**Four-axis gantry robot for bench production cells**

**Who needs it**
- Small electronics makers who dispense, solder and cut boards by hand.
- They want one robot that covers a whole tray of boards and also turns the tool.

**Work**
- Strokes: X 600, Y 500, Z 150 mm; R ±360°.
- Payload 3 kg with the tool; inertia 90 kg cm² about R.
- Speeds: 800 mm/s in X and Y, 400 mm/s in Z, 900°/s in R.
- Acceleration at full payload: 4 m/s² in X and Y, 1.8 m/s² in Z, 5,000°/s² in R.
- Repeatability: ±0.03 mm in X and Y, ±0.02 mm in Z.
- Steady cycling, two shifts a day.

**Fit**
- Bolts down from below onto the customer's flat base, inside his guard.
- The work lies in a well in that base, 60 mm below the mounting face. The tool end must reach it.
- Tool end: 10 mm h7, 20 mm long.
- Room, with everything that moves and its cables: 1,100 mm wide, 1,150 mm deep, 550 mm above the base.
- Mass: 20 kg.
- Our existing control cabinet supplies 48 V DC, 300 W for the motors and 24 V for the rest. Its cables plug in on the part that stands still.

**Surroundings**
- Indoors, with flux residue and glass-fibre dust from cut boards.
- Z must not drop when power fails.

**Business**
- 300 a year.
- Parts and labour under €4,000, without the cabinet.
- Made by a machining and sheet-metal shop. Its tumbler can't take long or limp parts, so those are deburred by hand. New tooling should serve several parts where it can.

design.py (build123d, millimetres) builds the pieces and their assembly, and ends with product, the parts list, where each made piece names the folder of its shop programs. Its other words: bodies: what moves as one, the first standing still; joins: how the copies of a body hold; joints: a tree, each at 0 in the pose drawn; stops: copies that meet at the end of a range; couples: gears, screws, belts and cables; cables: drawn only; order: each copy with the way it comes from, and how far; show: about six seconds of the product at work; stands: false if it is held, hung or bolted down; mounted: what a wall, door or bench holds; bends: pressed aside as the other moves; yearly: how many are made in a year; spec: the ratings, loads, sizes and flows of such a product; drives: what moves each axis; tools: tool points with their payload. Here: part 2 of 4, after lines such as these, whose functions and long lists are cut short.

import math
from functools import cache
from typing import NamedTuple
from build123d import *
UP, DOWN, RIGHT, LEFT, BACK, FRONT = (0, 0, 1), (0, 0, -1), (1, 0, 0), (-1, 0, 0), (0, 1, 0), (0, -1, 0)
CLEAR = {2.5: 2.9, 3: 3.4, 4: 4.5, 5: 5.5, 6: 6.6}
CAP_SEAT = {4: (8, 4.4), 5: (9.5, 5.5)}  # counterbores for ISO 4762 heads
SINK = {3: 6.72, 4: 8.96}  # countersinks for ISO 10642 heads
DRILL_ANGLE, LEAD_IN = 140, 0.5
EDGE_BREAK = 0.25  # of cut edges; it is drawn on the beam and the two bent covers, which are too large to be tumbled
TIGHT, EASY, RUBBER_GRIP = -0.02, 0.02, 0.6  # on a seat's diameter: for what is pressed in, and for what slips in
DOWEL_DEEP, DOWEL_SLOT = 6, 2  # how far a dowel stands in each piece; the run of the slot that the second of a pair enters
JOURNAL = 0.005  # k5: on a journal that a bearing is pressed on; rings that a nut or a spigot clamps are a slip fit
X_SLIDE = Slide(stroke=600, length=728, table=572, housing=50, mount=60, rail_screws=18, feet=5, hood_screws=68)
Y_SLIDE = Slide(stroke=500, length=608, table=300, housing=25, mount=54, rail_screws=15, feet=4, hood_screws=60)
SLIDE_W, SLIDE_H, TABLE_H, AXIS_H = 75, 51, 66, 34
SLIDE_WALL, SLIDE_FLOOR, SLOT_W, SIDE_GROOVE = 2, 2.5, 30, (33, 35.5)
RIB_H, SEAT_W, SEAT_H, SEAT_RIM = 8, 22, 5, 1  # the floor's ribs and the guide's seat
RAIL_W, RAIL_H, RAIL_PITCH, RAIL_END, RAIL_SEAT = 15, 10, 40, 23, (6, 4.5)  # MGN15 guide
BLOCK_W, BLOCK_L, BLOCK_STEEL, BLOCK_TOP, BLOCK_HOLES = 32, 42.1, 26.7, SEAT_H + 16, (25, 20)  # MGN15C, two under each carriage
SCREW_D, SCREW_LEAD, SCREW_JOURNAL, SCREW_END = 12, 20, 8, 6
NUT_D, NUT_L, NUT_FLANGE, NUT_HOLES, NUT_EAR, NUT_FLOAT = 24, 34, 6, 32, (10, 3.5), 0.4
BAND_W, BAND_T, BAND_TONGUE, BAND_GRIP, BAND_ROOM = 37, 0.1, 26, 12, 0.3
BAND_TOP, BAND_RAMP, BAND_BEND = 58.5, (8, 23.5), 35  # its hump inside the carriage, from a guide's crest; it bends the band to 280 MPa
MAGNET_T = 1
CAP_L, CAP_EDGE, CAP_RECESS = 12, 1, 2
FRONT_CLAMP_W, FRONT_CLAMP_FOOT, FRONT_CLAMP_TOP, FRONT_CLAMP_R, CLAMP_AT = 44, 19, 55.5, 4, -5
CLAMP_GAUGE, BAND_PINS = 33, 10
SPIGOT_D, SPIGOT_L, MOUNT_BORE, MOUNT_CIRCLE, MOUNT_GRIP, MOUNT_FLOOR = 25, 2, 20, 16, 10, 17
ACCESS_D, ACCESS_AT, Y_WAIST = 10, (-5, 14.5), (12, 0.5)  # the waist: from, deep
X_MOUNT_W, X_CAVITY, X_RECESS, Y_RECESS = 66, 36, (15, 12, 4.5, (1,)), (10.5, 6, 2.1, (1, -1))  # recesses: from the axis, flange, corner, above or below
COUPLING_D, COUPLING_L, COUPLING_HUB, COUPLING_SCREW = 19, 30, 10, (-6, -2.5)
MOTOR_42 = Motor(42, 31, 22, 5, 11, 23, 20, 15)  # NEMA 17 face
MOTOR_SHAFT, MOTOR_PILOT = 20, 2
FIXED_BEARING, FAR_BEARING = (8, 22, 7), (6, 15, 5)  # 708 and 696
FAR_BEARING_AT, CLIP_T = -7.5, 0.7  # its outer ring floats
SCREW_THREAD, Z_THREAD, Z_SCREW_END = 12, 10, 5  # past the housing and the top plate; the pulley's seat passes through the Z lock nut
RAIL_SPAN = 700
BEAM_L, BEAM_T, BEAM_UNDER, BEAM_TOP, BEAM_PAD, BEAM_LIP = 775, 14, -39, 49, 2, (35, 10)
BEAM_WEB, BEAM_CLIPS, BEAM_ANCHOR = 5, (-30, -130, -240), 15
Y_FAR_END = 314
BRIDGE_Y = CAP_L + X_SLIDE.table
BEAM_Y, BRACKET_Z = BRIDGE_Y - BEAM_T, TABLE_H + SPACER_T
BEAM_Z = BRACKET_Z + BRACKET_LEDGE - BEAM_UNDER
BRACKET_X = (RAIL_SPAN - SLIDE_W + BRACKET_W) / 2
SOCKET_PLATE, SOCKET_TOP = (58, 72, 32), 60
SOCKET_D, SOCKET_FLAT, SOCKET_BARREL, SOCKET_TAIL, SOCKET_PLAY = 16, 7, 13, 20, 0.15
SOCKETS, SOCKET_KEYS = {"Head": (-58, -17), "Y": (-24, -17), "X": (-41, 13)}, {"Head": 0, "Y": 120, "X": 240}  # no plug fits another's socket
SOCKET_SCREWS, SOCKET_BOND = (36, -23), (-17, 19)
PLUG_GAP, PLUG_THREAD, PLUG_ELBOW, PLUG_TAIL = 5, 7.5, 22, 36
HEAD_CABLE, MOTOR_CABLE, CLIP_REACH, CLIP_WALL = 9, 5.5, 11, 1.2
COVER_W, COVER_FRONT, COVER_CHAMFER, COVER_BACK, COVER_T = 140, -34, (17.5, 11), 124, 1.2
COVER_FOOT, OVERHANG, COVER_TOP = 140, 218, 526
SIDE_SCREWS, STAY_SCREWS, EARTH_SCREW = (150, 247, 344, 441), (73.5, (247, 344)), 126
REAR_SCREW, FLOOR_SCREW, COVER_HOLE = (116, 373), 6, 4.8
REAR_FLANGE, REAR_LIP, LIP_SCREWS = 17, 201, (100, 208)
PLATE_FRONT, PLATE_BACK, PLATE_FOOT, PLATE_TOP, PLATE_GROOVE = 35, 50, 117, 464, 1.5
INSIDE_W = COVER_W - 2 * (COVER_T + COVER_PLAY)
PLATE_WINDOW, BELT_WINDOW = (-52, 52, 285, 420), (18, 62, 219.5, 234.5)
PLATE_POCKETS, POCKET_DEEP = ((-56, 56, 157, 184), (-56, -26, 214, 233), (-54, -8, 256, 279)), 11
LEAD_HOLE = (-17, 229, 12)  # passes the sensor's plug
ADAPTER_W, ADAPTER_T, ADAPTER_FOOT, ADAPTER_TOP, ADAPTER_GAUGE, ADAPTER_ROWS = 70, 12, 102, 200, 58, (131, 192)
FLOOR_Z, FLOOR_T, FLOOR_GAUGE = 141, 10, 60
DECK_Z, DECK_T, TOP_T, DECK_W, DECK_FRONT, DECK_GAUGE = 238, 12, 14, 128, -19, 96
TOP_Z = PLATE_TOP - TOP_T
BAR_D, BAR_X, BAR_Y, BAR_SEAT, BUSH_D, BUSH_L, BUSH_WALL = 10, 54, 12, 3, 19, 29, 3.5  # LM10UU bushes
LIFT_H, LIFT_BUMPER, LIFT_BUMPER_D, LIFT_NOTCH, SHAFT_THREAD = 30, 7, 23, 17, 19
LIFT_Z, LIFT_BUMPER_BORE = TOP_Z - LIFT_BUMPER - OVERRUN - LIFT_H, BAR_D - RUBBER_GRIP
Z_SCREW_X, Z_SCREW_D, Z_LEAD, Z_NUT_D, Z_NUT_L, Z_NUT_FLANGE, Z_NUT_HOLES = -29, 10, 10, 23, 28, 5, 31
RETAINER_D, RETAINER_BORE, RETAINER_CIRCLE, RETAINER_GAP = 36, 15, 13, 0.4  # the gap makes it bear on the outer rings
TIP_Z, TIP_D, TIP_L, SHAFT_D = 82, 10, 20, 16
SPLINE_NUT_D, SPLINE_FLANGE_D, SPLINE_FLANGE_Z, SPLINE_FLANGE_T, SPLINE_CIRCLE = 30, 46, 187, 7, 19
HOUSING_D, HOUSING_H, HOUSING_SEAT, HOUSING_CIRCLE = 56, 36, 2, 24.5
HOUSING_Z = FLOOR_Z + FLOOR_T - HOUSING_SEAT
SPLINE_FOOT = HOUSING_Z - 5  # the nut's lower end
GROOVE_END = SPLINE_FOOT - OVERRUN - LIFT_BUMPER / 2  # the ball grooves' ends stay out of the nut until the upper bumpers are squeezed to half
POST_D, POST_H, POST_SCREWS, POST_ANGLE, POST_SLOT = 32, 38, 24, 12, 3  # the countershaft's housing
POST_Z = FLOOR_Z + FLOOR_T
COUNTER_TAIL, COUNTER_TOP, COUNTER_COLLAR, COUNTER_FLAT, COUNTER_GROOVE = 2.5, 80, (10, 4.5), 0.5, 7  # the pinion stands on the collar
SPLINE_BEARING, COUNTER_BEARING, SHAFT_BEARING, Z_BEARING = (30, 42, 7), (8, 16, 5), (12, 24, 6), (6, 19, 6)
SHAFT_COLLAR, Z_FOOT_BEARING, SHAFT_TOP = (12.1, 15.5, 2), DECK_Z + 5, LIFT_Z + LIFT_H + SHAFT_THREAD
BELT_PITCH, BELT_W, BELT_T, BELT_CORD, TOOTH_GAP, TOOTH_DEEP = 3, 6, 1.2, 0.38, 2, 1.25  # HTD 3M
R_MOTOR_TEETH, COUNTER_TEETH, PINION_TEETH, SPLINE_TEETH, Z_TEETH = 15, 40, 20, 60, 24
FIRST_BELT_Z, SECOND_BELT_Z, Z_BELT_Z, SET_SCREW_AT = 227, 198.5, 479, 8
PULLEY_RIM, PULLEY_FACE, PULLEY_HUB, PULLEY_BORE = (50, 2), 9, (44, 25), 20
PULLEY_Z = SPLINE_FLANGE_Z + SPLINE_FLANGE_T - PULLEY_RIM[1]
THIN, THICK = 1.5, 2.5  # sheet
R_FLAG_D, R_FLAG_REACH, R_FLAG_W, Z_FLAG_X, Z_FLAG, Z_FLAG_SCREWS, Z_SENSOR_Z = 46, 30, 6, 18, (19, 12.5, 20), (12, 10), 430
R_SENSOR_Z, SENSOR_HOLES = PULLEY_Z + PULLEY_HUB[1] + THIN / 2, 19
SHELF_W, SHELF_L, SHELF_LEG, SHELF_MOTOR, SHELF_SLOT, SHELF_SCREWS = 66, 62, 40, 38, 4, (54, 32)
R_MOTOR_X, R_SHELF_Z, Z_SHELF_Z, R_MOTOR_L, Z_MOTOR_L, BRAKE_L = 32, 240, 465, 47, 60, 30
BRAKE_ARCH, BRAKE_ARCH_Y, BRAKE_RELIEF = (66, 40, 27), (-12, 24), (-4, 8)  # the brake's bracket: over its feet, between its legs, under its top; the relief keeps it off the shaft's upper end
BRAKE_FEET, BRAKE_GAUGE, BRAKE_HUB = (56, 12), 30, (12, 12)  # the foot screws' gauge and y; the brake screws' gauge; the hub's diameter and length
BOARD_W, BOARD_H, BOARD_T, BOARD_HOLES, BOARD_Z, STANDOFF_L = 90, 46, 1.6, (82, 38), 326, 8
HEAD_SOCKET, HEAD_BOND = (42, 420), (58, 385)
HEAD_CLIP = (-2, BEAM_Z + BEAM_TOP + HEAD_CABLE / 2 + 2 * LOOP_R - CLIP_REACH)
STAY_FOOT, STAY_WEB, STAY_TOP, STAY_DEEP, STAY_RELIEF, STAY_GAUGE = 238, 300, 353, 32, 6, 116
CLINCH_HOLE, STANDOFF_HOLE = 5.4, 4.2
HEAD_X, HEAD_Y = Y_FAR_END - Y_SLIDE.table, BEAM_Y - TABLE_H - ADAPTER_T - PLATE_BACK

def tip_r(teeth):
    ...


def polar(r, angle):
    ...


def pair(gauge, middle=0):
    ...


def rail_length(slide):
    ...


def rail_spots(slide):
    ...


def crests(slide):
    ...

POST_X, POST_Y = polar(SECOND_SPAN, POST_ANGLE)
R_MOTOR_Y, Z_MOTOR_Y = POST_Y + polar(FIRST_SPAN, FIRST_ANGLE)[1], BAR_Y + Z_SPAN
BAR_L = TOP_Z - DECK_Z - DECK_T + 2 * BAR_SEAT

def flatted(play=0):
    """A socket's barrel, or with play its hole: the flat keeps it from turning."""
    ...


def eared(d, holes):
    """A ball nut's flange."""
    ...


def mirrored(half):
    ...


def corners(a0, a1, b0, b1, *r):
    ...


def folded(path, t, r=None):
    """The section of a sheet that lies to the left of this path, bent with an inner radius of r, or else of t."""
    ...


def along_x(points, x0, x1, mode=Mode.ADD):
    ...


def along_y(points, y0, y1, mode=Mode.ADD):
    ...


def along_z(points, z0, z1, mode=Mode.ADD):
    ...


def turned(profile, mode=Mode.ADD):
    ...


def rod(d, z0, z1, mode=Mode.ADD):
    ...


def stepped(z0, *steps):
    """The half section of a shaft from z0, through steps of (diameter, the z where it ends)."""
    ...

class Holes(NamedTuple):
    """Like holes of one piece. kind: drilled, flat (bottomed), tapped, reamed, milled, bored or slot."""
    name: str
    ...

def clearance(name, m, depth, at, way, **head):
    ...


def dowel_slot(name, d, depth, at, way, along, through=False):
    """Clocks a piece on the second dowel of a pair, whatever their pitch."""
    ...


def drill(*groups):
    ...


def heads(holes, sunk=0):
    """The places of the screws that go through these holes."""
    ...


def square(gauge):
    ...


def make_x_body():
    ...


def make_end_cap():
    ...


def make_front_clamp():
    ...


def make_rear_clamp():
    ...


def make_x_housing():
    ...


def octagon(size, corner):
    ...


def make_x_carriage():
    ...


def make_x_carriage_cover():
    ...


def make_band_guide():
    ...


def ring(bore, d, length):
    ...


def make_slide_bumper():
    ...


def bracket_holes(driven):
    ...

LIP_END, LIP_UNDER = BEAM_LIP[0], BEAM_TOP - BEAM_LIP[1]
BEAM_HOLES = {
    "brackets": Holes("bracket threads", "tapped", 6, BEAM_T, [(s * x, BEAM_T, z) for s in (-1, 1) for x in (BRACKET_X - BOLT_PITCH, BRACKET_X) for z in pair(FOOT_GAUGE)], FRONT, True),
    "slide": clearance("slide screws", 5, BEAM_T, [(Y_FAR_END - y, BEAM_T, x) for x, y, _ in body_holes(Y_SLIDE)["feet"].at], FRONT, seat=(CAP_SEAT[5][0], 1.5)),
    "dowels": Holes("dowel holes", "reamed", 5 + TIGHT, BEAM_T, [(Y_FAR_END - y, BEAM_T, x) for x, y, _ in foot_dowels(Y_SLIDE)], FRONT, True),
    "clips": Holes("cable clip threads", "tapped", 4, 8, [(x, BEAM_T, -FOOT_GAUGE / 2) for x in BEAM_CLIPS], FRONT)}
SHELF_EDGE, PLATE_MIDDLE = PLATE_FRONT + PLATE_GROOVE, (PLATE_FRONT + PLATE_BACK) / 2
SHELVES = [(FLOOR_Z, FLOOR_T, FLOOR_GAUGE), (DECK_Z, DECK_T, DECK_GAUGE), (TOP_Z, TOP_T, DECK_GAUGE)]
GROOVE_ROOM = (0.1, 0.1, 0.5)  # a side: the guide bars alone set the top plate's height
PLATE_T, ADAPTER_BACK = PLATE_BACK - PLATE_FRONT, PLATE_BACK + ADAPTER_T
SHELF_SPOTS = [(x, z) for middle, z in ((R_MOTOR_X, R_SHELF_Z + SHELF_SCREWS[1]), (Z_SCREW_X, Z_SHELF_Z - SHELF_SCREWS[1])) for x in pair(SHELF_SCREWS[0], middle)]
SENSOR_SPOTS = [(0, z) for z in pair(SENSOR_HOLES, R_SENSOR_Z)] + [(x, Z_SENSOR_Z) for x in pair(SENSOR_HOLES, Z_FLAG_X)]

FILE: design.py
LIP_SPOTS, STAY_SPOTS = [(x, LIP_SCREWS[1]) for x in pair(LIP_SCREWS[0])], [(x, BOARD_Z) for x in pair(STAY_GAUGE)]
BACK_PLATE_HOLES = {
    "shelves": clearance("frame screws", 5, PLATE_BACK - SHELF_EDGE, [(x, PLATE_BACK, z + t / 2) for z, t, gauge in SHELVES for x in pair(gauge)], FRONT, seat=CAP_SEAT[5]),
    "dowels": Holes("frame dowel holes", "reamed", 4 + TIGHT, PLATE_BACK - SHELF_EDGE, [(0, SHELF_EDGE, z + t / 2) for z, t, _ in SHELVES], BACK, True),
    "adapter dowel": Holes("adapter dowel hole", "reamed", 4 + EASY, PLATE_T, [(0, PLATE_BACK, ADAPTER_ROWS[1])], FRONT, True),
    "adapter slot": dowel_slot("adapter dowel slot", 4, DOWEL_DEEP + 1, (0, PLATE_BACK, ADAPTER_ROWS[0]), FRONT, UP),
    "low": clearance("adapter screws", 5, PLATE_T, [(x, PLATE_FRONT, ADAPTER_ROWS[0]) for x in pair(ADAPTER_GAUGE)], BACK, seat=CAP_SEAT[5]),
    "high": Holes("adapter threads", "tapped", 5, PLATE_T, [(x, PLATE_BACK, ADAPTER_ROWS[1]) for x in pair(ADAPTER_GAUGE)], FRONT, True),
    "rear": Holes("bracket threads", "tapped", 4, 9, [(x, PLATE_BACK, z) for x, z in SHELF_SPOTS + STAY_SPOTS + LIP_SPOTS + [HEAD_BOND]], FRONT),
    "sensors": Holes("sensor threads", "tapped", 3, 6, [(x, PLATE_FRONT, z) for x, z in SENSOR_SPOTS], BACK),
    "lead": Holes("way for the sensor lead", "bored", LEAD_HOLE[2], PLATE_T, [(LEAD_HOLE[0], PLATE_FRONT, LEAD_HOLE[1])], BACK, True),
    "left": Holes("left cover threads", "tapped", 4, 9.5, [(-INSIDE_W / 2, PLATE_MIDDLE, z) for z in (EARTH_SCREW, *SIDE_SCREWS)], RIGHT),
    "right": Holes("right cover threads", "tapped", 4, 9.5, [(INSIDE_W / 2, PLATE_MIDDLE, z) for z in (EARTH_SCREW, *SIDE_SCREWS)], LEFT)}


def make_back_plate():
    with BuildPart() as plate:
        along_y(corners(*pair(INSIDE_W), PLATE_FOOT, PLATE_TOP), PLATE_FRONT, PLATE_BACK)
        for (z, t, _), room in zip(SHELVES, GROOVE_ROOM):  # grooves for the three plates
            along_y(corners(*pair(INSIDE_W), z - room, z + t + room), PLATE_FRONT, SHELF_EDGE, Mode.SUBTRACT)
        along_y(corners(*PLATE_WINDOW, 10), PLATE_FRONT, PLATE_BACK, Mode.SUBTRACT)
        along_y(corners(*BELT_WINDOW, 4.5), PLATE_FRONT, PLATE_BACK, Mode.SUBTRACT)
        for pocket in PLATE_POCKETS:
            along_y(corners(*pocket, 6.5), PLATE_FRONT, PLATE_FRONT + POCKET_DEEP, Mode.SUBTRACT)
        drill(*BACK_PLATE_HOLES.values())
    return plate.part


def edge_holes(t, gauge):
    return {
        "frame": Holes("frame threads", "tapped", 5, 9.5, [(x, SHELF_EDGE, t / 2) for x in pair(gauge)], FRONT),
        "dowel": Holes("dowel hole", "reamed", 4 + EASY, DOWEL_DEEP, [(0, SHELF_EDGE, t / 2)], FRONT)}


HOUSING_SPOTS = [polar(HOUSING_CIRCLE, 45 + 90 * k) for k in range(4)]
POST_SPOTS = [(POST_X, y) for y in pair(POST_SCREWS, POST_Y)]
FLOOR_HOLES = edge_holes(FLOOR_T, FLOOR_GAUGE) | {
    "seat": Holes("housing seat", "bored", HOUSING_D, HOUSING_SEAT, [(0, 0, FLOOR_T)], DOWN),
    "nut": Holes("room for the spline nut", "milled", 38, 6, [(0, 0, FLOOR_T - HOUSING_SEAT)], DOWN),
    "shaft": Holes("way for the shaft", "drilled", SHAFT_D + 1, 2, [(0, 0, 2)], DOWN, True),
    "clip": Holes("room for the retaining ring", "milled", 18, 3.5, [(POST_X, POST_Y, FLOOR_T)], DOWN),
    "housing": clearance("housing screws", 4, FLOOR_T - HOUSING_SEAT, [(x, y, 0) for x, y in HOUSING_SPOTS], UP, seat=CAP_SEAT[4]),
    "left": Holes("left cover thread", "tapped", 4, 8, [(-INSIDE_W / 2, FLOOR_SCREW, FLOOR_T / 2)], RIGHT),
    "right": Holes("right cover thread", "tapped", 4, 8, [(INSIDE_W / 2, FLOOR_SCREW, FLOOR_T / 2)], LEFT)}


def make_bottom_plate():
    front = COVER_FRONT + COVER_T + 0.5
    with BuildPart() as plate:
        along_z(mirrored([(INSIDE_W / 2 - COVER_CHAMFER[0], front, 2), (INSIDE_W / 2, front + COVER_CHAMFER[1], 2), (INSIDE_W / 2, SHELF_EDGE)]), 0, FLOOR_T)
        for width, depth in ((CLEAR[4], FLOOR_T), (CAP_SEAT[4][0] + 0.5, CAP_SEAT[4][1])):  # slots that set the second belt's tension
            with BuildSketch():
                with Locations(*POST_SPOTS):
                    SlotCenterToCenter(POST_SLOT, width)
            extrude(amount=depth, mode=Mode.SUBTRACT)
        drill(*FLOOR_HOLES.values())
    return plate.part


BAR_SPOTS = [(x, BAR_Y) for x in pair(2 * BAR_X)]
RETAINER_SPOTS = [polar(RETAINER_CIRCLE, 120 * k) for k in range(3)]
DECK_OUTLINE = mirrored([(16, DECK_FRONT, 10), (DECK_W / 2, 0, 8), (DECK_W / 2, SHELF_EDGE)])
DECK_HOLES = edge_holes(DECK_T, DECK_GAUGE) | {
    "bars": Holes("bar seats", "bored", BAR_D, BAR_SEAT, [(x, y, DECK_T) for x, y in BAR_SPOTS], DOWN),
    "screws": clearance("bar screws", 4, DECK_T - BAR_SEAT, [(x, y, 0) for x, y in BAR_SPOTS], UP, seat=CAP_SEAT[4]),
    "bearing": Holes("bearing bore", "bored", FAR_BEARING[1], DECK_T, [(Z_SCREW_X, BAR_Y, DECK_T)], DOWN, True),
    "heads": Holes("room for the nut's screws", "flat", 8, 4, [(Z_SCREW_X, y, DECK_T) for y in pair(Z_NUT_HOLES, BAR_Y)], DOWN),
    "shaft": Holes("way for the shaft", "drilled", SHAFT_D + 4, DECK_T, [(0, 0, DECK_T)], DOWN, True)}
TOP_HOLES = edge_holes(TOP_T, DECK_GAUGE) | {
    "dowel": dowel_slot("dowel slot", 4, DOWEL_DEEP + 1, (0, SHELF_EDGE, TOP_T / 2), FRONT, UP),
    "bars": Holes("bar seats", "bored", BAR_D, BAR_SEAT, [(x, y, 0) for x, y in BAR_SPOTS], UP),
    "screws": clearance("bar screws", 4, TOP_T - BAR_SEAT, [(x, y, TOP_T) for x, y in BAR_SPOTS], DOWN, seat=(CAP_SEAT[4][0], 6.4)),
    "bearings": Holes("bearing seat", "bored", Z_BEARING[1], 2 * Z_BEARING[2] - RETAINER_GAP, [(Z_SCREW_X, BAR_Y, TOP_T)], DOWN),
    "screw": Holes("way for the screw", "drilled", RETAINER_BORE, TOP_T - 2 * Z_BEARING[2] + RETAINER_GAP, [(Z_SCREW_X, BAR_Y, 0)], UP, True),
    "retainer": Holes("retainer threads", "tapped", 3, 6.5, [(Z_SCREW_X + x, BAR_Y + y, TOP_T) for x, y in RETAINER_SPOTS], DOWN),
    "brake": Holes("brake bracket threads", "tapped", 4, 8, [(Z_SCREW_X + x, BAR_Y + BRAKE_FEET[1], TOP_T) for x in pair(BRAKE_FEET[0])], DOWN),
    "shaft": Holes("way for the socket wrench", "milled", 27, TOP_T, [(0, 0, TOP_T)], DOWN, True)}


def make_deck():
    with BuildPart() as plate:
        along_z(DECK_OUTLINE, 0, DECK_T)
        drill(*DECK_HOLES.values())
    return plate.part


def make_top_plate():
    with BuildPart() as plate:
        along_z(DECK_OUTLINE, 0, TOP_T)
        drill(*TOP_HOLES.values())
    return plate.part


# ---- The lift
FLAG_FACE, LIFT_END = Z_FLAG_X - THIN / 2, BAR_X + BUSH_D / 2 + BUSH_WALL
LIFT_HOLES = {
    "bushes": Holes("bush seats", "bored", BUSH_D + EASY, BUSH_L, [(x, y, LIFT_H) for x, y in BAR_SPOTS], DOWN),
    "bars": Holes("ways for the bars", "drilled", BAR_D + 2, LIFT_H - BUSH_L, [(x, y, 0) for x, y in BAR_SPOTS], UP, True),
    "bearings": Holes("bearing seat", "bored", SHAFT_BEARING[1] + TIGHT / 2, SHAFT_BEARING[2], [(0, 0, LIFT_H)], DOWN),
    "lower": Holes("lower bearing seat", "bored", SHAFT_BEARING[1] + TIGHT / 2, SHAFT_BEARING[2], [(0, 0, 0)], UP),
    "shaft": Holes("way for the shaft", "drilled", 20, LIFT_H - 2 * SHAFT_BEARING[2], [(0, 0, LIFT_H - SHAFT_BEARING[2])], DOWN, True),
    "nut": Holes("nut seat", "bored", Z_NUT_D + 0.2, LIFT_H, [(Z_SCREW_X, BAR_Y, 0)], UP, True),
    "flange": Holes("nut threads", "tapped", 3, 6, [(Z_SCREW_X, y, 0) for y in pair(Z_NUT_HOLES, BAR_Y)], UP),
    "flag": Holes("flag threads", "tapped", 3, 5.5, [(FLAG_FACE + Z_FLAG_SCREWS[0], LIFT_NOTCH, z) for z in pair(Z_FLAG_SCREWS[1], Z_SENSOR_Z - LIFT_Z)], FRONT),
    "left": Holes("left set screw thread", "tapped", 3, BUSH_WALL + 0.5, [(-LIFT_END, BAR_Y, LIFT_H / 2)], RIGHT, True),
    "right": Holes("right set screw thread", "tapped", 3, BUSH_WALL + 0.5, [(LIFT_END, BAR_Y, LIFT_H / 2)], LEFT, True)}


def make_lift_block():
    end, wall = LIFT_END, LIFT_END - BAR_X
    with BuildPart() as block:
        along_z([(-end, BAR_Y - wall, 10), (-14, -18, 10), (14, -18, 10), (end, BAR_Y - wall, 10), (end, BAR_Y + wall, 10), (46, BAR_Y + wall, 4),
                 (39, LIFT_NOTCH, 7), (-6, LIFT_NOTCH, 7), (-22, 32, 5), (-38, 32, 10), (-end, BAR_Y + wall, 10)], 0, LIFT_H)
        drill(*LIFT_HOLES.values())
    return block.part


BAR_HOLES = [Holes("lower thread", "tapped", 4, 9, [(0, 0, 0)], UP), Holes("upper thread", "tapped", 4, 9, [(0, 0, BAR_L)], DOWN)]


def make_guide_bar():
    with BuildPart() as bar:
        rod(BAR_D, 0, BAR_L)
        chamfer(bar.edges().filter_by(GeomType.CIRCLE), LEAD_IN)
        drill(*BAR_HOLES)
    return bar.part


RETAINER_HOLES = clearance("screws", 3, THICK, [(x, y, THICK) for x, y in RETAINER_SPOTS], DOWN)


def make_bearing_retainer():
    with BuildPart() as plate:
        turned(corners(RETAINER_BORE / 2, RETAINER_D / 2, 0, THICK))
        drill(RETAINER_HOLES)
    return plate.part


BRAKE_PATH = mirrored([(-BRAKE_ARCH[0] / 2, 0), (-BRAKE_ARCH[1] / 2, 0), (-BRAKE_ARCH[1] / 2, BRAKE_ARCH[2])])
BRAKE_BRACKET_HOLES = {
    "hub": Holes("way for the brake's hub", "drilled", BRAKE_HUB[0] + 2, THIN, [(0, 0, BRAKE_ARCH[2])], UP, True),
    "brake": clearance("brake screws", 3, THIN, [(x, 0, BRAKE_ARCH[2]) for x in pair(BRAKE_GAUGE)], UP),
    "feet": clearance("foot screws", 4, THIN, [(x, BRAKE_FEET[1], THIN) for x in pair(BRAKE_FEET[0])], DOWN)}


def make_brake_bracket():  # it straddles the Z belt
    with BuildPart() as arch:
        along_y(folded(BRAKE_PATH, THIN), *BRAKE_ARCH_Y)
        along_x(corners(BRAKE_ARCH_Y[0], BRAKE_RELIEF[0], 0, BRAKE_RELIEF[1]), *pair(BRAKE_ARCH[0]), Mode.SUBTRACT)
        drill(*BRAKE_BRACKET_HOLES.values())
    return arch.part


Z_FLAG_PATH = [(0, Z_FLAG[1]), (0, 0), (Z_FLAG[0], 0)]
Z_FLAG_HOLES = clearance("screws", 3, THIN, [(Z_FLAG_SCREWS[0], THIN, z) for z in pair(Z_FLAG_SCREWS[1])], FRONT)


def make_z_flag():
    with BuildPart() as flag:
        along_z(folded(Z_FLAG_PATH, THIN), *pair(Z_FLAG[2]))
        drill(Z_FLAG_HOLES)
    return flag.part


# ---- The turning drive
def housing_bore(bearing, fit, height, shoulder):
    """The inside of a housing with a bearing at each end, from the top down."""
    r, wide = (bearing[1] + fit) / 2, bearing[2]
    return [(r + LEAD_IN, height), (r, height - LEAD_IN), (r, height - wide), (shoulder / 2, height - wide), (shoulder / 2, wide), (r, wide), (r, LEAD_IN), (r + LEAD_IN, 0)]


def chamfered(d, z0, z1):
    return [(d / 2 - LEAD_IN, z0), (d / 2, z0 + LEAD_IN), (d / 2, z1 - LEAD_IN), (d / 2 - LEAD_IN, z1)]


HOUSING_OUTSIDE, HOUSING_INSIDE = chamfered(HOUSING_D - 0.04, 0, HOUSING_H), housing_bore(SPLINE_BEARING, TIGHT, HOUSING_H, 39)
POST_OUTSIDE, POST_INSIDE = chamfered(POST_D, 0, POST_H), housing_bore(COUNTER_BEARING, TIGHT / 2, POST_H, 14)
HOUSING_THREADS = Holes("fixing threads", "tapped", 4, 7.5, [(x, y, 0) for x, y in HOUSING_SPOTS], UP)
POST_THREADS = Holes("fixing threads", "tapped", 4, 7.5, [(0, y, 0) for y in pair(POST_SCREWS)], UP)


def make_spline_housing():
    with BuildPart() as housing:
        turned(HOUSING_OUTSIDE + HOUSING_INSIDE)
        drill(HOUSING_THREADS)
    return housing.part


def make_countershaft_housing():
    with BuildPart() as housing:
        turned(POST_OUTSIDE + POST_INSIDE)
        drill(POST_THREADS)
    return housing.part


COUNTER_D, CLIP_GROOVE = COUNTER_BEARING[0], (-1.05, -0.1)
COUNTER_FLATS = [pair(6, SECOND_BELT_Z + SET_SCREW_AT - POST_Z), pair(6, FIRST_BELT_Z - SET_SCREW_AT - POST_Z)]
COUNTER_LOWER = [(COUNTER_D / 2 - LEAD_IN, -COUNTER_TAIL), ((COUNTER_D + JOURNAL) / 2, LEAD_IN - COUNTER_TAIL), ((COUNTER_D + JOURNAL) / 2, POST_H), (COUNTER_COLLAR[0] / 2, POST_H)]
COUNTER_UPPER = [(COUNTER_COLLAR[0] / 2, POST_H + COUNTER_COLLAR[1]), (COUNTER_D / 2 - 0.01, POST_H + COUNTER_COLLAR[1]), (COUNTER_D / 2 - 0.01, COUNTER_TOP - LEAD_IN), (COUNTER_D / 2 - LEAD_IN, COUNTER_TOP)]


def make_countershaft():
    with BuildPart() as shaft:
        turned([(0, -COUNTER_TAIL)] + COUNTER_LOWER + COUNTER_UPPER + [(0, COUNTER_TOP)])
        turned(corners(COUNTER_GROOVE / 2, COUNTER_D, *CLIP_GROOVE), Mode.SUBTRACT)  # for a DIN 6799 ring
        for flat in COUNTER_FLATS:
            along_y(corners(COUNTER_D / 2 - COUNTER_FLAT, COUNTER_D, *flat), *pair(COUNTER_D), Mode.SUBTRACT)
    return shaft.part


def tooth_gaps(teeth):
    with BuildSketch() as gaps:
        with PolarLocations(tip_r(teeth) - TOOTH_DEEP + TOOTH_GAP, teeth):
            SlotOverall(2 * TOOTH_GAP, TOOTH_GAP)
    return gaps.sketch


PULLEY_SPOTS = [polar(SPLINE_CIRCLE, 45 + 90 * k) for k in range(4)]
PULLEY_HOLES = clearance("flange screws", 3, PULLEY_HUB[1] - PULLEY_RIM[1], [(x, y, PULLEY_RIM[1]) for x, y in PULLEY_SPOTS], UP)
PULLEY_SHOULDER = PULLEY_RIM[1] + PULLEY_FACE
PULLEY_OUTSIDE = [(PULLEY_RIM[0] / 2, 0), (PULLEY_RIM[0] / 2, PULLEY_RIM[1]), (tip_r(SPLINE_TEETH), PULLEY_RIM[1]), (tip_r(SPLINE_TEETH), PULLEY_SHOULDER),
                  (PULLEY_HUB[0] / 2, PULLEY_SHOULDER), (PULLEY_HUB[0] / 2, PULLEY_HUB[1])]
PULLEY_INSIDE = [(PULLEY_BORE / 2, PULLEY_HUB[1]), (PULLEY_BORE / 2, PULLEY_RIM[1]), (SPLINE_FLANGE_D / 2 + 0.02, PULLEY_RIM[1]), (SPLINE_FLANGE_D / 2 + 0.02, LEAD_IN), (SPLINE_FLANGE_D / 2 + LEAD_IN, 0)]


def make_spline_pulley():
    with BuildPart() as pulley:
        turned(PULLEY_OUTSIDE + PULLEY_INSIDE)
        extrude(tooth_gaps(SPLINE_TEETH), PULLEY_SHOULDER, mode=Mode.SUBTRACT)
        drill(PULLEY_HOLES)
    return pulley.part


R_FLAG_HOLES = clearance("screws", 3, THIN, [(x, y, THIN) for x, y in PULLEY_SPOTS], DOWN)


def make_r_flag():
    with BuildPart() as flag:
        with BuildSketch():
            Circle(R_FLAG_D / 2)
            Rectangle(R_FLAG_W, R_FLAG_REACH, align=(Align.CENTER, Align.MIN))
            Circle(PULLEY_BORE / 2, mode=Mode.SUBTRACT)
        extrude(amount=THIN)
        drill(R_FLAG_HOLES)
    return flag.part


SHELF_PATH = [(SHELF_L, 0), (0, 0), (0, -SHELF_LEG)]
SHELF_SLOTS = [(0, SHELF_MOTOR, MOTOR_42.pilot + 0.4)] + [(x, SHELF_MOTOR + y, CLEAR[3]) for x, y in square(MOTOR_42.holes)]  # they set the belt's tension
SHELF_HOLES = clearance("screws", 4, THICK, [(x, THICK, -SHELF_SCREWS[1]) for x in pair(SHELF_SCREWS[0])], FRONT)


def make_motor_plate():
    with BuildPart() as plate:
        along_x(folded(SHELF_PATH, THICK), *pair(SHELF_W))
        with BuildSketch():
            for x, y, width in SHELF_SLOTS:
                with Locations((x, y)):
                    SlotCenterToCenter(SHELF_SLOT, width, rotation=90)
        extrude(amount=-THICK, mode=Mode.SUBTRACT)
        drill(SHELF_HOLES)
    return plate.part


# ---- The head's board and covers
BOARD_SPOTS = [(x, y) for x in pair(BOARD_HOLES[0]) for y in pair(BOARD_HOLES[1])]
STAY_PATH = [(-INSIDE_W / 2, PLATE_BACK + STAY_DEEP), (-INSIDE_W / 2, PLATE_BACK), (INSIDE_W / 2, PLATE_BACK), (INSIDE_W / 2, PLATE_BACK + STAY_DEEP)]


def side_holes(name, d, t, half, spots):
    """Holes through both side walls, whose outer faces lie at +-half."""
    return {side: Holes(name, "drilled", d, t, [(x, y, z) for y, z in spots], way, True) for side, x, way in (("left", -half, RIGHT), ("right", half, LEFT))}


STAY_NUTS = [(STAY_SCREWS[0], z) for z in STAY_SCREWS[1]]
STAY_HOLES = side_holes("clinch nuts", CLINCH_HOLE, THIN, INSIDE_W / 2, STAY_NUTS) | {
    "screws": clearance("screws", 4, THIN, [(x, PLATE_BACK + THIN, z) for x, z in STAY_SPOTS], FRONT),
    "standoffs": Holes("standoffs", "drilled", STANDOFF_HOLE, THIN, [(x, PLATE_BACK, BOARD_Z + z) for x, z in BOARD_SPOTS], BACK, True)}


def make_board_bracket():
    with BuildPart() as stay:
        along_z(folded(STAY_PATH, THIN), STAY_FOOT, STAY_TOP)
        along_x(corners(PLATE_BACK, PLATE_BACK + STAY_RELIEF, STAY_FOOT, STAY_WEB), *pair(INSIDE_W), Mode.SUBTRACT)
        drill(*STAY_HOLES.values())
    return stay.part


BOARD_SCREWS = Holes("screws", "drilled", 3.2, BOARD_T, [(x, y, BOARD_T) for x, y in BOARD_SPOTS], DOWN, True)


def make_junction_board():
    with BuildPart() as board:
        along_z(corners(*pair(BOARD_W), *pair(BOARD_H)), 0, BOARD_T)
        drill(BOARD_SCREWS)
    return board.part


WALL_TOP = COVER_TOP - COVER_T
COVER_HALF = [(COVER_W / 2 - COVER_CHAMFER[0], COVER_FRONT), (COVER_W / 2, COVER_FRONT + COVER_CHAMFER[1]), (COVER_W / 2, COVER_BACK)]
COVER_PATH = [(-x, y) for x, y in reversed(COVER_HALF)] + COVER_HALF
COVER_SPOTS = [(PLATE_MIDDLE, z) for z in SIDE_SCREWS] + STAY_NUTS + [REAR_SCREW, (FLOOR_SCREW, FLOOR_Z + FLOOR_T / 2)]
COVER_HOLES = side_holes("cover screws", COVER_HOLE, COVER_T, COVER_W / 2, COVER_SPOTS)
LID_OUTLINE = folded(COVER_PATH, COVER_T)[:len(COVER_PATH)]


def cut_edges(cover):
    """The edges on both sides of a cover's cut rim."""
    rim = cover.faces().filter_by(lambda face: face.geom_type == GeomType.PLANE and 2 * face.area < COVER_T * face.outer_wire().length)
    return rim.edges().filter_by(lambda edge: not math.isclose(edge.length, COVER_T))


def make_head_cover():
    with BuildPart() as cover:
        along_z(folded(COVER_PATH, COVER_T), COVER_FOOT, WALL_TOP)
        along_x(corners(PLATE_BACK, COVER_BACK, COVER_FOOT, OVERHANG), *pair(COVER_W), Mode.SUBTRACT)
        chamfer(cut_edges(cover).filter_by_position(Axis.Z, COVER_FOOT, WALL_TOP - 1), EDGE_BREAK)  # all but the seam at its top
        drill(*COVER_HOLES.values())
    return cover.part


def make_cover_top():
    with BuildPart() as lid:
        along_z(LID_OUTLINE, 0, COVER_T)
    return lid.part


REAR_SIDES = [(INSIDE_W / 2, COVER_BACK - REAR_FLANGE), (INSIDE_W / 2, COVER_BACK), (-INSIDE_W / 2, COVER_BACK), (-INSIDE_W / 2, COVER_BACK - REAR_FLANGE)]
REAR_FOOT, REAR_TOP, REAR_FLOOR_W = OVERHANG + 5, WALL_TOP - 0.3, INSIDE_W - 4 * COVER_T - 1
REAR_FLOOR = [(PLATE_BACK + COVER_T, REAR_LIP), (PLATE_BACK + COVER_T, OVERHANG), (COVER_BACK, OVERHANG), (COVER_BACK, REAR_FOOT)]
REAR_HOLES = side_holes("clinch nuts", CLINCH_HOLE, COVER_T, INSIDE_W / 2, [REAR_SCREW]) | {
    "lip": clearance("lip screws", 4, COVER_T, [(x, PLATE_BACK + COVER_T, z) for x, z in LIP_SPOTS], FRONT),
    "clip": Holes("clinch nut", "drilled", CLINCH_HOLE, COVER_T, [(HEAD_CLIP[0], COVER_BACK, HEAD_CLIP[1])], FRONT, True)}
REAR_SOCKET = Plane((HEAD_SOCKET[0], COVER_BACK, HEAD_SOCKET[1]), DOWN, BACK)


def make_rear_cover():
    with BuildPart() as cover:
        along_z(folded(REAR_SIDES, COVER_T), REAR_FOOT, REAR_TOP)
        along_x(folded(REAR_FLOOR, COVER_T), *pair(REAR_FLOOR_W))
        chamfer(cut_edges(cover), EDGE_BREAK)
        extrude(REAR_SOCKET * flatted(SOCKET_PLAY), COVER_T, dir=FRONT, mode=Mode.SUBTRACT)
        drill(*REAR_HOLES.values())
    return cover.part


# ---- Bought parts
def hex_socket(across, top, deep):
    extrude(Plane.XY.offset(top) * hexagon(across), -deep, mode=Mode.SUBTRACT)


def hexagon(across):
    with BuildSketch() as sketch:
        RegularPolygon(across / 2, 6, major_radius=False)
    return sketch.sketch


@cache
def cap_screw(d, length):
    head, key = {2.5: (4.5, 2), 3: (5.5, 2.5), 4: (7, 3), 5: (8.5, 4), 6: (10, 5)}[d]
    with BuildPart() as screw:
        turned(stepped(-length, (d, 0), (head, d)))
        hex_socket(key, d, 0.55 * d)
    return screw.part


@cache
def sunk_screw(d, length):
    with BuildPart() as screw:
        turned([(0, -length), (d / 2, -length), (d / 2, (d - SINK[d]) / 2), (SINK[d] / 2, 0), (0, 0)])
        hex_socket({3: 2, 4: 2.5}[d], 0, 0.4 * d)
    return screw.part


@cache
def pan_screw(d, length):
    head, high = {3: (5.6, 2.4), 4: (8, 3.1)}[d]
    with BuildPart() as screw:
        turned([(0, -length), (d / 2, -length), (d / 2, 0), (head / 2, 0), (head / 2, high, high / 2), (0, high)])
        with BuildSketch(Plane.XY.offset(high)):
            Rectangle(d, 0.25 * d)
            Rectangle(0.25 * d, d)
        extrude(amount=-high / 2, mode=Mode.SUBTRACT)
    return screw.part


@cache
def button_screw(d, length):
    with BuildPart() as screw:
        turned([(0, -length), (d / 2, -length), (d / 2, 0), (0.95 * d, 0), (0.95 * d, 0.4, 0.25), (0.4 * d, 0.55 * d), (0, 0.55 * d)])
        hex_socket({3: 2, 4: 2.5}[d], 0.55 * d, 0.35 * d)
    return screw.part


@cache
def set_screw(d, length):
    with BuildPart() as screw:
        rod(d, -length, 0)
        hex_socket(d / 2, 0, d / 2)
    return screw.part


@cache
def hex_nut(d, across, high):
    with BuildPart() as nut:
        extrude(hexagon(across), high)
        rod(d, 0, high, Mode.SUBTRACT)
    return nut.part


@cache
def lock_nut(d):
    """ISO 10511, with a nylon insert."""
    across, steel, high = {6: (10, 5.2, 7), 8: (13, 6.8, 9.2), 12: (18, 10.8, 14.4)}[d]
    with BuildPart() as nut:
        extrude(hexagon(across), high)
        turned([(d / 2, 0), (across / 2, 0), (across * 0.6, across / 12), (across * 0.6, steel - across / 12), (across * 0.47, steel), (across * 0.4, high), (d / 2, high)], Mode.INTERSECT)
    return nut.part


@cache
def dowel(d, length):
    with BuildPart() as pin:
        rod(d, 0, length)
        chamfer(pin.edges().filter_by(GeomType.CIRCLE), d / 10)
    return pin.part


@cache
def open_ring(groove, outside, t, gap):
    with BuildPart() as clip:
        turned(corners(groove / 2, outside / 2, 0, t))
        along_z(corners(0, outside, *pair(gap)), 0, t, Mode.SUBTRACT)
    return clip.part


def race(bearing):
    return bearing[0] + 0.32 * (bearing[1] - bearing[0])


def inner_ring(bearing):  # balls, cage and shields are left off
    return ring(bearing[0], race(bearing), bearing[2])


def outer_ring(bearing):
    return ring(race(bearing) + 0.5, *bearing[1:])


def make_clinch_nut():
    with BuildPart() as nut:
        turned(stepped(-0.9, (CLINCH_HOLE, 0), (7.9, 2)))
        rod(4, -0.9, 2, Mode.SUBTRACT)
    return nut.part

def rail_holes(slide):
    return clearance("screws", 3, RAIL_H, [(0, y, SEAT_H + RAIL_H) for y in rail_spots(slide)], DOWN, seat=RAIL_SEAT)


def rail_section(play=0):
    half = [(0, 0), (0, 5.5 + play), (1, 6.5 + play), (1, 7.5 - play), (0, 8.5 - play), (0, RAIL_H + play)]
    return mirrored([(RAIL_W / 2 + play - groove, SEAT_H + z) for groove, z in half])


def guide_rail(slide):
    with BuildPart() as rail:
        along_y(rail_section(), *pair(rail_length(slide), slide.length / 2))
        drill(rail_holes(slide))
    return rail.part


BLOCK_THREADS = Holes("threads", "tapped", 3, 4, [(x, y, BLOCK_TOP) for x in pair(BLOCK_HOLES[0]) for y in pair(BLOCK_HOLES[1])], DOWN, True)


def make_guide_block():
    with BuildPart() as block:
        along_y(corners(*pair(BLOCK_W), SEAT_H + 4, BLOCK_TOP), *pair(BLOCK_STEEL))
        along_y(corners(*pair(BLOCK_W - 1), SEAT_H + 4, BLOCK_TOP - 0.5), *pair(BLOCK_L))  # end returns and scrapers
        along_y(rail_section(0.03), *pair(BLOCK_L), Mode.SUBTRACT)
        drill(BLOCK_THREADS)
    return block.part


def screw_end(slide):
    return slide.length + slide.housing


def ball_screw(slide):  # its ball groove is left plain
    end, seat = screw_end(slide), FAR_BEARING_AT + FAR_BEARING[2]
    with BuildPart() as screw:
        turned(stepped(FAR_BEARING_AT - 2, (SCREW_END, FAR_BEARING_AT - 0.85), (5, FAR_BEARING_AT - 0.1), (SCREW_END + JOURNAL, seat), (8.5, seat + 1.5),
                       (SCREW_D, end - SPIGOT_L - 2 * FIXED_BEARING[2]), (SCREW_JOURNAL, end + SCREW_THREAD), (SCREW_END, end + slide.mount - MOTOR_SHAFT - COUPLING_HUB)))
    return screw.part


def flanged_nut(screw, d, length, flange, holes):
    with BuildPart() as nut:
        rod(d, -length, 0)
        chamfer(nut.edges().sort_by(Axis.Z)[0], LEAD_IN)
        extrude(eared(d, holes), flange)
        rod(screw + 0.06, -length, flange, Mode.SUBTRACT)
        drill(clearance("screws", 3, flange, [(x, 0, 0) for x in pair(holes)], UP))
    return nut.part


def make_access_plug():
    with BuildPart() as bung:
        turned(stepped(-3, (ACCESS_D + RUBBER_GRIP / 2, 0), (ACCESS_D + 1, 0.8)))
        fillet(bung.edges().sort_by(Axis.Z)[-1], 0.6)
    return bung.part


COUPLING_SEATS = [(COUPLING_SCREW[0], COUPLING_SCREW[1], z) for z in pair(COUPLING_L - COUPLING_HUB, COUPLING_L / 2)]
COUPLING_THREADS = Holes("threads", "tapped", 2.5, 8, [(x, 0.5, z) for x, _, z in COUPLING_SEATS], BACK, True)


def coupling(bore):
    with BuildPart() as jaws:
        turned(stepped(0, (COUPLING_D, COUPLING_HUB), (COUPLING_D - 1, COUPLING_L - COUPLING_HUB), (COUPLING_D, COUPLING_L)))
        turned(stepped(0, (SCREW_END, COUPLING_HUB), (8, COUPLING_L - COUPLING_HUB), (bore, COUPLING_L)), Mode.SUBTRACT)
        for z in (0, COUPLING_L - COUPLING_HUB):  # each hub's slit
            along_z(corners(-COUPLING_D, 0, -0.5, 0.5), z, z + COUPLING_HUB, Mode.SUBTRACT)
        drill(Holes("heads", "flat", 4.8, 8, COUPLING_SEATS, FRONT), clearance("screws", 2.5, -COUPLING_SCREW[1], COUPLING_SEATS, BACK), COUPLING_THREADS)
    return jaws.part


def band(slide):  # its hump travels with the carriage, and is drawn standing
    bends, lands = (crests(slide)[1] + y for y in BAND_RAMP)
    hump = [(-lands, SLIDE_H), (-bends, BAND_TOP), (bends, BAND_TOP), (lands, SLIDE_H)]
    with BuildPart() as strip:
        along_x(folded([(CAP_RECESS - CAP_L + 0.5, SLIDE_H), *[(slide.table + y, z) for y, z in hump], (slide.length + BAND_GRIP, SLIDE_H)], BAND_T, BAND_BEND), *pair(BAND_W))
        for side in (-1, 1):
            along_z(corners(side * BAND_TONGUE / 2, side * BAND_W, -CAP_L, 0), SLIDE_H, SLIDE_H + BAND_T, Mode.SUBTRACT)
        drill(clearance("screws", 3, BAND_T, [(x, CLAMP_AT, SLIDE_H) for x in pair(BAND_PINS)], UP))
    return strip.part


def magnet_strip(slide):
    with BuildPart() as strip:
        along_y(corners(*pair((BAND_W - SLOT_W) / 2), SLIDE_H - MAGNET_T, SLIDE_H), 0, slide.length)
    return strip.part


def motor_section(motor, corner):
    """A 56 mm motor is notched for its screws; a 42 mm one has cut corners."""
    half, notch = motor.size / 2, motor.size / 2 - 9.5
    if motor is MOTOR_42:
        return octagon(motor.size, corner)
    return mirrored([(notch, -half), (notch, -notch, 4), (half, -notch), (half, notch), (notch, notch, 4), (notch, half)])


def motor_face_holes(motor):
    spots = [(x, y, 0) for x, y in square(motor.holes)]
    return Holes("threads", "tapped", 3, 4.8, spots, DOWN, True) if motor is MOTOR_42 else clearance("screws", 4, motor.flange, spots, DOWN)


def motor_flange(motor):
    with BuildPart() as flange:
        along_z(octagon(motor.size, 3), -motor.flange, 0)
        rod(motor.pilot, 0, MOTOR_PILOT)
        rod(motor.shaft + 0.06, -motor.flange, MOTOR_PILOT, Mode.SUBTRACT)
        drill(motor_face_holes(motor))
    return flange.part


def motor_stator(motor):
    with BuildPart() as stator:
        along_z(motor_section(motor, 5), -motor.flange - motor.stator, -motor.flange)
        rod(motor.pilot + 0.4, -motor.flange - motor.stator, -motor.flange, Mode.SUBTRACT)
    return stator.part


def motor_bell(motor):
    front = -motor.flange - motor.stator
    with BuildPart() as bell:
        along_z(motor_section(motor, 3.5), front - motor.bell, front)
        rod(motor.shaft + 0.06, front - 8, front, Mode.SUBTRACT)
    return bell.part


def motor_earth(motor):
    """The earth screw's thread, in the side of the connector."""
    return Holes("earth thread", "tapped", 3, 7, [(-motor.size / 2 - 6, 12, 8 - motor.flange - motor.stator - motor.bell)], FRONT, True)


def motor_encoder(motor):
    front, side = -motor.flange - motor.stator - motor.bell, -motor.size / 2
    with BuildPart() as cap:
        along_z(motor_section(motor, 5), front - motor.encoder, front)
        chamfer(cap.faces().sort_by(Axis.Z)[0].edges(), 2.5)
        along_y([(side, -motor.flange - 1), (side, front - 2), (side - 20, front - 2, 9), (side - 20, front + 14, 6), (side - 2, -motor.flange - 1)], *pair(24))  # its connector
        drill(motor_earth(motor))
    return cap.part


def motor_rotor(motor, flat=False):
    back = -motor.flange - motor.stator
    with BuildPart() as rotor:
        turned(stepped(back - 7, (motor.shaft, back + 0.1), (motor.pilot, -motor.flange - 0.1), (motor.shaft, MOTOR_SHAFT)))
        if flat:
            along_y(corners(motor.shaft / 2 - 0.5, motor.shaft, 4, MOTOR_SHAFT), *pair(motor.shaft), Mode.SUBTRACT)
    return rotor.part


def head_motor(length):
    motor, back = MOTOR_42, -MOTOR_42.flange - MOTOR_42.stator
    with BuildPart() as case:
        for corner, z0, z1 in ((3, -length, 9 - length), (5, 9 - length, -9), (3, -9, 0)):  # bell, stator, flange
            along_z(octagon(motor.size, corner), z0, z1)
        rod(motor.pilot, 0, MOTOR_PILOT)
        along_z(corners(-motor.size / 2 - 6, -motor.size / 2, -8, 8), 1 - length, 9 - length)  # its connector
        turned(stepped(back - 8, (motor.shaft + 0.06, back), (motor.pilot + 0.4, -motor.flange), (motor.shaft + 0.06, MOTOR_PILOT)), Mode.SUBTRACT)
        drill(motor_face_holes(motor))
    return case.part


BRAKE_THREADS = Holes("fixing threads", "tapped", 3, 6, [(x, 0, 0) for x in pair(BRAKE_GAUGE)], UP)
BRAKE_HUB_THREAD = Holes("set screw", "tapped", 3, (BRAKE_HUB[0] - Z_SCREW_END) / 2 + 1, [(BRAKE_HUB[0] / 2, 0, BRAKE_HUB[1] / 2)], LEFT, True)


def make_z_brake():  # its disc, which the hub turns, is left off
    with BuildPart() as brake:
        turned(stepped(0, (MOTOR_42.size - 1, BRAKE_L - 6), (36, BRAKE_L)))
        rod(BRAKE_HUB[0] + 0.4, 0, BRAKE_HUB[1], Mode.SUBTRACT)
        drill(BRAKE_THREADS)
    return brake.part


def make_z_brake_hub():
    with BuildPart() as hub:
        turned(corners(Z_SCREW_END / 2, BRAKE_HUB[0] / 2, 0, BRAKE_HUB[1]))
        drill(BRAKE_HUB_THREAD)
    return hub.part


Z_SCREW_SEAT, BRAKE_HUB_Z = PLATE_TOP - 2 * Z_BEARING[2] + RETAINER_GAP, Z_BELT_Z + SET_SCREW_AT + 3.5
Z_SCREW_TOP = BRAKE_HUB_Z + BRAKE_HUB[1]


def make_z_ball_screw():  # its ball groove is left plain
    seat = Z_FOOT_BEARING + FAR_BEARING[2]
    with BuildPart() as screw:
        turned(stepped(Z_FOOT_BEARING - 2, (SCREW_END, Z_FOOT_BEARING - 0.85), (5, Z_FOOT_BEARING - 0.1), (SCREW_END + JOURNAL, seat), (8.5, seat + 1.5),
                       (Z_SCREW_D, Z_SCREW_SEAT), (SCREW_END, PLATE_TOP + Z_THREAD), (Z_SCREW_END, Z_SCREW_TOP)))
        along_y(corners(Z_SCREW_END / 2 - 0.5, SCREW_END, Z_BELT_Z + SET_SCREW_AT - 3, Z_SCREW_TOP), *pair(SCREW_END), Mode.SUBTRACT)
    return screw.part


def spline_rows(d):
    with BuildSketch() as rows:
        with Locations(*[(0, y) for y in pair(SHAFT_D + 0.6)]):
            Circle(d / 2)
    return rows.sketch


def make_spline_shaft():
    with BuildPart() as shaft:
        turned(stepped(TIP_Z, (TIP_D, TIP_Z + TIP_L), (SHAFT_D, LIFT_Z), (SHAFT_BEARING[0], SHAFT_TOP)))  # the tool end is 10 h7
        chamfer([e for e in shaft.edges().filter_by(GeomType.CIRCLE) if (e.radius, round(e.center().Z)) in ((TIP_D / 2, TIP_Z), (SHAFT_D / 2, TIP_Z + TIP_L))], 0.8)
        extrude(Plane.XY.offset(GROOVE_END) * spline_rows(3.06), LIFT_Z - GROOVE_END, mode=Mode.SUBTRACT)  # ball grooves
    return shaft.part


SPLINE_THREADS = Holes("threads", "tapped", 3, SPLINE_FLANGE_T, [(x, y, SPLINE_FLANGE_Z + SPLINE_FLANGE_T) for x, y in PULLEY_SPOTS], DOWN, True)
CIRCLIP = (29, 33.6, 1.5)  # a snap ring without lugs, which would foul the bottom plate


def make_spline_nut():
    foot, top = SPLINE_FOOT, SPLINE_FLANGE_Z + SPLINE_FLANGE_T
    with BuildPart() as nut:
        turned(stepped(foot, (SPLINE_NUT_D, HOUSING_Z - CIRCLIP[2] - 0.1), (CIRCLIP[0], HOUSING_Z), (SPLINE_NUT_D + JOURNAL, HOUSING_Z + HOUSING_H),
                       (race(SPLINE_BEARING), SPLINE_FLANGE_Z), (SPLINE_FLANGE_D, top)))
        rod(SHAFT_D + 0.06, foot, top, Mode.SUBTRACT)
        extrude(Plane.XY.offset(foot) * spline_rows(3), top - foot)
        drill(SPLINE_THREADS)
    return nut.part


def pulley_hub(teeth):
    return min(2 * round(tip_r(teeth)), 16)


def pulley_thread(teeth, bore):
    return Holes("set screw", "tapped", 3, (pulley_hub(teeth) - bore) / 2 + 1, [(pulley_hub(teeth) / 2, 0, SET_SCREW_AT)], LEFT, True)


def pulley(teeth, bore):
    with BuildPart() as wheel:
        rod(2 * tip_r(teeth), -4, 4)
        extrude(tooth_gaps(teeth), 4, both=True, mode=Mode.SUBTRACT)
        if teeth < COUNTER_TEETH:
            for z in (-5, 4):
                rod(2 * tip_r(teeth) + 4, z, z + 1)
        rod(pulley_hub(teeth), 4, SET_SCREW_AT + 3)
        rod(bore, -5, SET_SCREW_AT + 3, Mode.SUBTRACT)
        drill(pulley_thread(teeth, bore))
    return wheel.part


def belt(first, second, span):  # its teeth are left off
    with BuildPart() as loop:
        with BuildSketch():
            for grow, mode in ((BELT_T, Mode.ADD), (0, Mode.SUBTRACT)):
                a, b = tip_r(first) + grow, tip_r(second) + grow
                angle = math.degrees(math.acos((a - b) / span))
                p, q = Vector(polar(a, angle)), Vector(polar(b, angle)) + Vector(span, 0)
                with BuildLine():
                    Line(p, q)
                    ThreePointArc(q, (span + b, 0), (q.X, -q.Y))
                    Line((q.X, -q.Y), (p.X, -p.Y))
                    ThreePointArc((p.X, -p.Y), (-a, 0), p)
                make_face(mode=mode)
        extrude(amount=BELT_W / 2, both=True)
    return loop.part


SENSOR_SCREWS = clearance("screws", 3, 3, [(x, -3, 0) for x in pair(SENSOR_HOLES)], BACK)


def make_home_sensor():
    with BuildPart() as sensor:
        along_z(mirrored([(12.5, 0), (12.5, -3), (6.5, -3), (6.5, -12), (2.5, -12), (2.5, -4)]), -3, 3)
        drill(SENSOR_SCREWS)
    return sensor.part


def socket(name):  # its tail clamps the cable
    with BuildPart() as body:
        turned(stepped(-SOCKET_TAIL, (15, -2), (20, 0)))
        extrude(flatted(), SOCKET_BARREL)
        with BuildSketch(Plane.XY.offset(SOCKET_BARREL)):
            Circle(6)
            with PolarLocations(6, 1, SOCKET_KEYS[name]):
                Rectangle(3, 2, mode=Mode.SUBTRACT)  # its key
        extrude(amount=-7, mode=Mode.SUBTRACT)
    return body.part


def make_head_plug():  # angled
    with BuildPart() as plug_body:
        turned(stepped(0, (19, 12), (16, PLUG_ELBOW + 9)))
        chamfer(plug_body.edges().sort_by(Axis.Z)[-1], 1.5)
        with BuildSketch(Plane.YZ):
            with Locations((0, PLUG_ELBOW)):
                Circle(7)
        extrude(amount=PLUG_TAIL)
        rod(SOCKET_D, 0, PLUG_THREAD, Mode.SUBTRACT)
    return plug_body.part


TAG_T, TAG_L = 0.8, 15


def make_earth_tag():
    with BuildPart() as tag:
        rod(8, 0, TAG_T)
        along_z(corners(0, TAG_L, *pair(4)), 0, TAG_T)
        along_z(corners(TAG_L - 7, TAG_L, *pair(4)), 0, 4)  # its crimp
        rod(4.3, 0, TAG_T, Mode.SUBTRACT)
    return tag.part


def clip_hole(m=4):
    return clearance("screw", m, CLIP_WALL, [(0, CLIP_WALL, 0)], FRONT)


def clip_eye(d):
    return d / 2 + CLIP_WALL + 0.05, CLIP_REACH


def cable_clip(d, m=4):
    with BuildPart() as clip:
        with BuildSketch(Plane.YZ):
            with Locations((CLIP_WALL / 2, 3.5)):
                Rectangle(CLIP_WALL, 15)
            with Locations(clip_eye(d)):
                Circle(d / 2 + CLIP_WALL)
                Circle(d / 2, mode=Mode.SUBTRACT)
        extrude(amount=5, both=True)
        drill(clip_hole(m))
    return clip.part


# ---- Places
X_AT, SUPPORT_AT = Pos(-RAIL_SPAN / 2, CAP_L, 0), Pos(RAIL_SPAN / 2, CAP_L, 0)
Y_AT = Plane(origin=(Y_FAR_END, BEAM_Y, BEAM_Z), x_dir=UP, z_dir=FRONT).location
SLIDES = [(X_AT, X_SLIDE), (Y_AT, Y_SLIDE), (SUPPORT_AT, X_SLIDE)]
DRIVEN = SLIDES[:2]
TABLES = [at * Pos(0, slide.table, 0) for at, slide in SLIDES]
HOUSINGS = [at * Pos(0, slide.length, 0) for at, slide in SLIDES]
MOUNTS = [at * Pos(0, screw_end(slide), AXIS_H) for at, slide in SLIDES]
X_MOTOR_AT, Y_MOTOR_AT = [at * Pos(0, slide.mount, 0) * Rot(90, 0, 0) for at, (_, slide) in zip(MOUNTS, DRIVEN)]
SPACERS = [Pos(x, BRIDGE_Y, TABLE_H) for x in pair(RAIL_SPAN)]
BRACKETS = [Pos(x, BRIDGE_Y, BRACKET_Z) for x in pair(2 * BRACKET_X)]
BEAM_AT, HEAD = Pos(0, BEAM_Y, BEAM_Z), Pos(HEAD_X, HEAD_Y, 0)
SOCKETS_AT = MOUNTS[0] * Pos(-X_MOUNT_W / 2, X_SLIDE.mount / 2, SOCKET_TOP - AXIS_H)
CLIPS = [BEAM_AT * Pos(p) for p in BEAM_HOLES["clips"].at] + [BRACKETS[0] * Pos(bracket_holes(True)["clip"].at[0])]
ANCHOR = BEAM_AT * Pos(BEAM_ANCHOR, LIP_END + CLIP_WALL, (LIP_UNDER + BEAM_TOP) / 2) * Rot(0, 0, 180)  # its nut lies in the lip's slot
LEAD_CLIP = BRACKETS[0] * Pos(bracket_holes(True)["lead"].at[0]) * Rot(0, 0, 90)
FLOOR, DECK, TOP, LIFT = [HEAD * Pos(0, 0, z) for z in (FLOOR_Z, DECK_Z, TOP_Z, LIFT_Z)]
POST, Z_SCREW = HEAD * Pos(POST_X, POST_Y, POST_Z), HEAD * Pos(Z_SCREW_X, BAR_Y, 0)
BRAKE_ARCH_AT, BRAKE_HUB_AT = Z_SCREW * Pos(0, 0, PLATE_TOP), Z_SCREW * Pos(0, 0, BRAKE_HUB_Z)
Z_BRAKE_AT = BRAKE_ARCH_AT * Pos(0, 0, BRAKE_ARCH[2] + THIN)
FLIP = Rot(180, 0, 0)
HEAD_CLIP_AT, HEAD_SOCKET_AT = HEAD * Pos(HEAD_CLIP[0], COVER_BACK, HEAD_CLIP[1]), HEAD * REAR_SOCKET.location
TAGS = [SOCKETS_AT * Pos(*SOCKET_BOND, -THICK) * Rot(0, 0, -90) * FLIP, HEAD * Plane((HEAD_BOND[0], PLATE_BACK, HEAD_BOND[1]), UP, BACK).location]
R_MOTOR_AT, Z_MOTOR_AT = HEAD * Pos(R_MOTOR_X, R_MOTOR_Y, R_SHELF_Z + THICK) * FLIP, HEAD * Pos(Z_SCREW_X, Z_MOTOR_Y, Z_SHELF_Z - THICK)
Z_NUT_AT = Z_SCREW * Pos(0, 0, LIFT_Z) * Rot(0, 0, 90) * FLIP
Z_FLAG_AT, R_FLAG_AT = HEAD * Pos(FLAG_FACE, LIFT_NOTCH, Z_SENSOR_Z), HEAD * Pos(0, 0, PULLEY_Z + PULLEY_HUB[1])
SENSORS = [HEAD * Pos(0, PLATE_FRONT, R_SENSOR_Z) * Rot(0, 90, 0), HEAD * Pos(Z_FLAG_X, PLATE_FRONT, Z_SENSOR_Z)]
BOARD_AT = HEAD * Plane(origin=(0, PLATE_BACK + STANDOFF_L, BOARD_Z), x_dir=LEFT, z_dir=BACK).location
PULLEYS = {  # place, teeth, bore
    "R motor pulley": (HEAD * Pos(R_MOTOR_X, R_MOTOR_Y, FIRST_BELT_Z), R_MOTOR_TEETH, MOTOR_42.shaft),
    "Countershaft pulley": (HEAD * Pos(POST_X, POST_Y, FIRST_BELT_Z) * FLIP, COUNTER_TEETH, COUNTER_D),
    "Countershaft pinion": (HEAD * Pos(POST_X, POST_Y, SECOND_BELT_Z), PINION_TEETH, COUNTER_D),
    "Z motor pulley": (HEAD * Pos(Z_SCREW_X, Z_MOTOR_Y, Z_BELT_Z) * FLIP, Z_TEETH, MOTOR_42.shaft),
    "Z screw pulley": (Z_SCREW * Pos(0, 0, Z_BELT_Z), Z_TEETH, Z_SCREW_END)}


def on_axis(y):
    """On a slide's screw, with z toward the motor."""
    return Pos(0, y, AXIS_H) * Rot(-90, 0, 0)


def placed_pulley(name):
    at, teeth, bore = PULLEYS[name]
    return at * pulley(teeth, bore)


def screws(at, groups, screw, sunk=0):
    return [at * spot * screw for holes in groups for spot in heads(holes, sunk)]


if __name__ == "__main__":
    x_body, x_rail, x_band, x_magnet, y_magnet = make_x_body(), guide_rail(X_SLIDE), band(X_SLIDE), magnet_strip(X_SLIDE), magnet_strip(Y_SLIDE)
    end_cap, front_clamp, rear_clamp, x_housing = make_end_cap(), make_front_clamp(), make_rear_clamp(), make_x_housing()
    block, x_carriage, x_hood, guide, bumper = make_guide_block(), make_x_carriage(), make_x_carriage_cover(), make_band_guide(), make_slide_bumper()
    ball_nut, bar, motor_plate, sensor = flanged_nut(SCREW_D, NUT_D, NUT_L, NUT_FLANGE, NUT_HOLES), make_guide_bar(), make_motor_plate(), make_home_sensor()
    clinch_nut, head_socket, clip, head_rotor = make_clinch_nut(), socket("Head"), cable_clip(HEAD_CABLE), motor_rotor(MOTOR_42, flat=True)
    fixed_seats = [at * on_axis(screw_end(s) - SPIGOT_L - k * FIXED_BEARING[2]) for at, s in DRIVEN for k in (2, 1)]
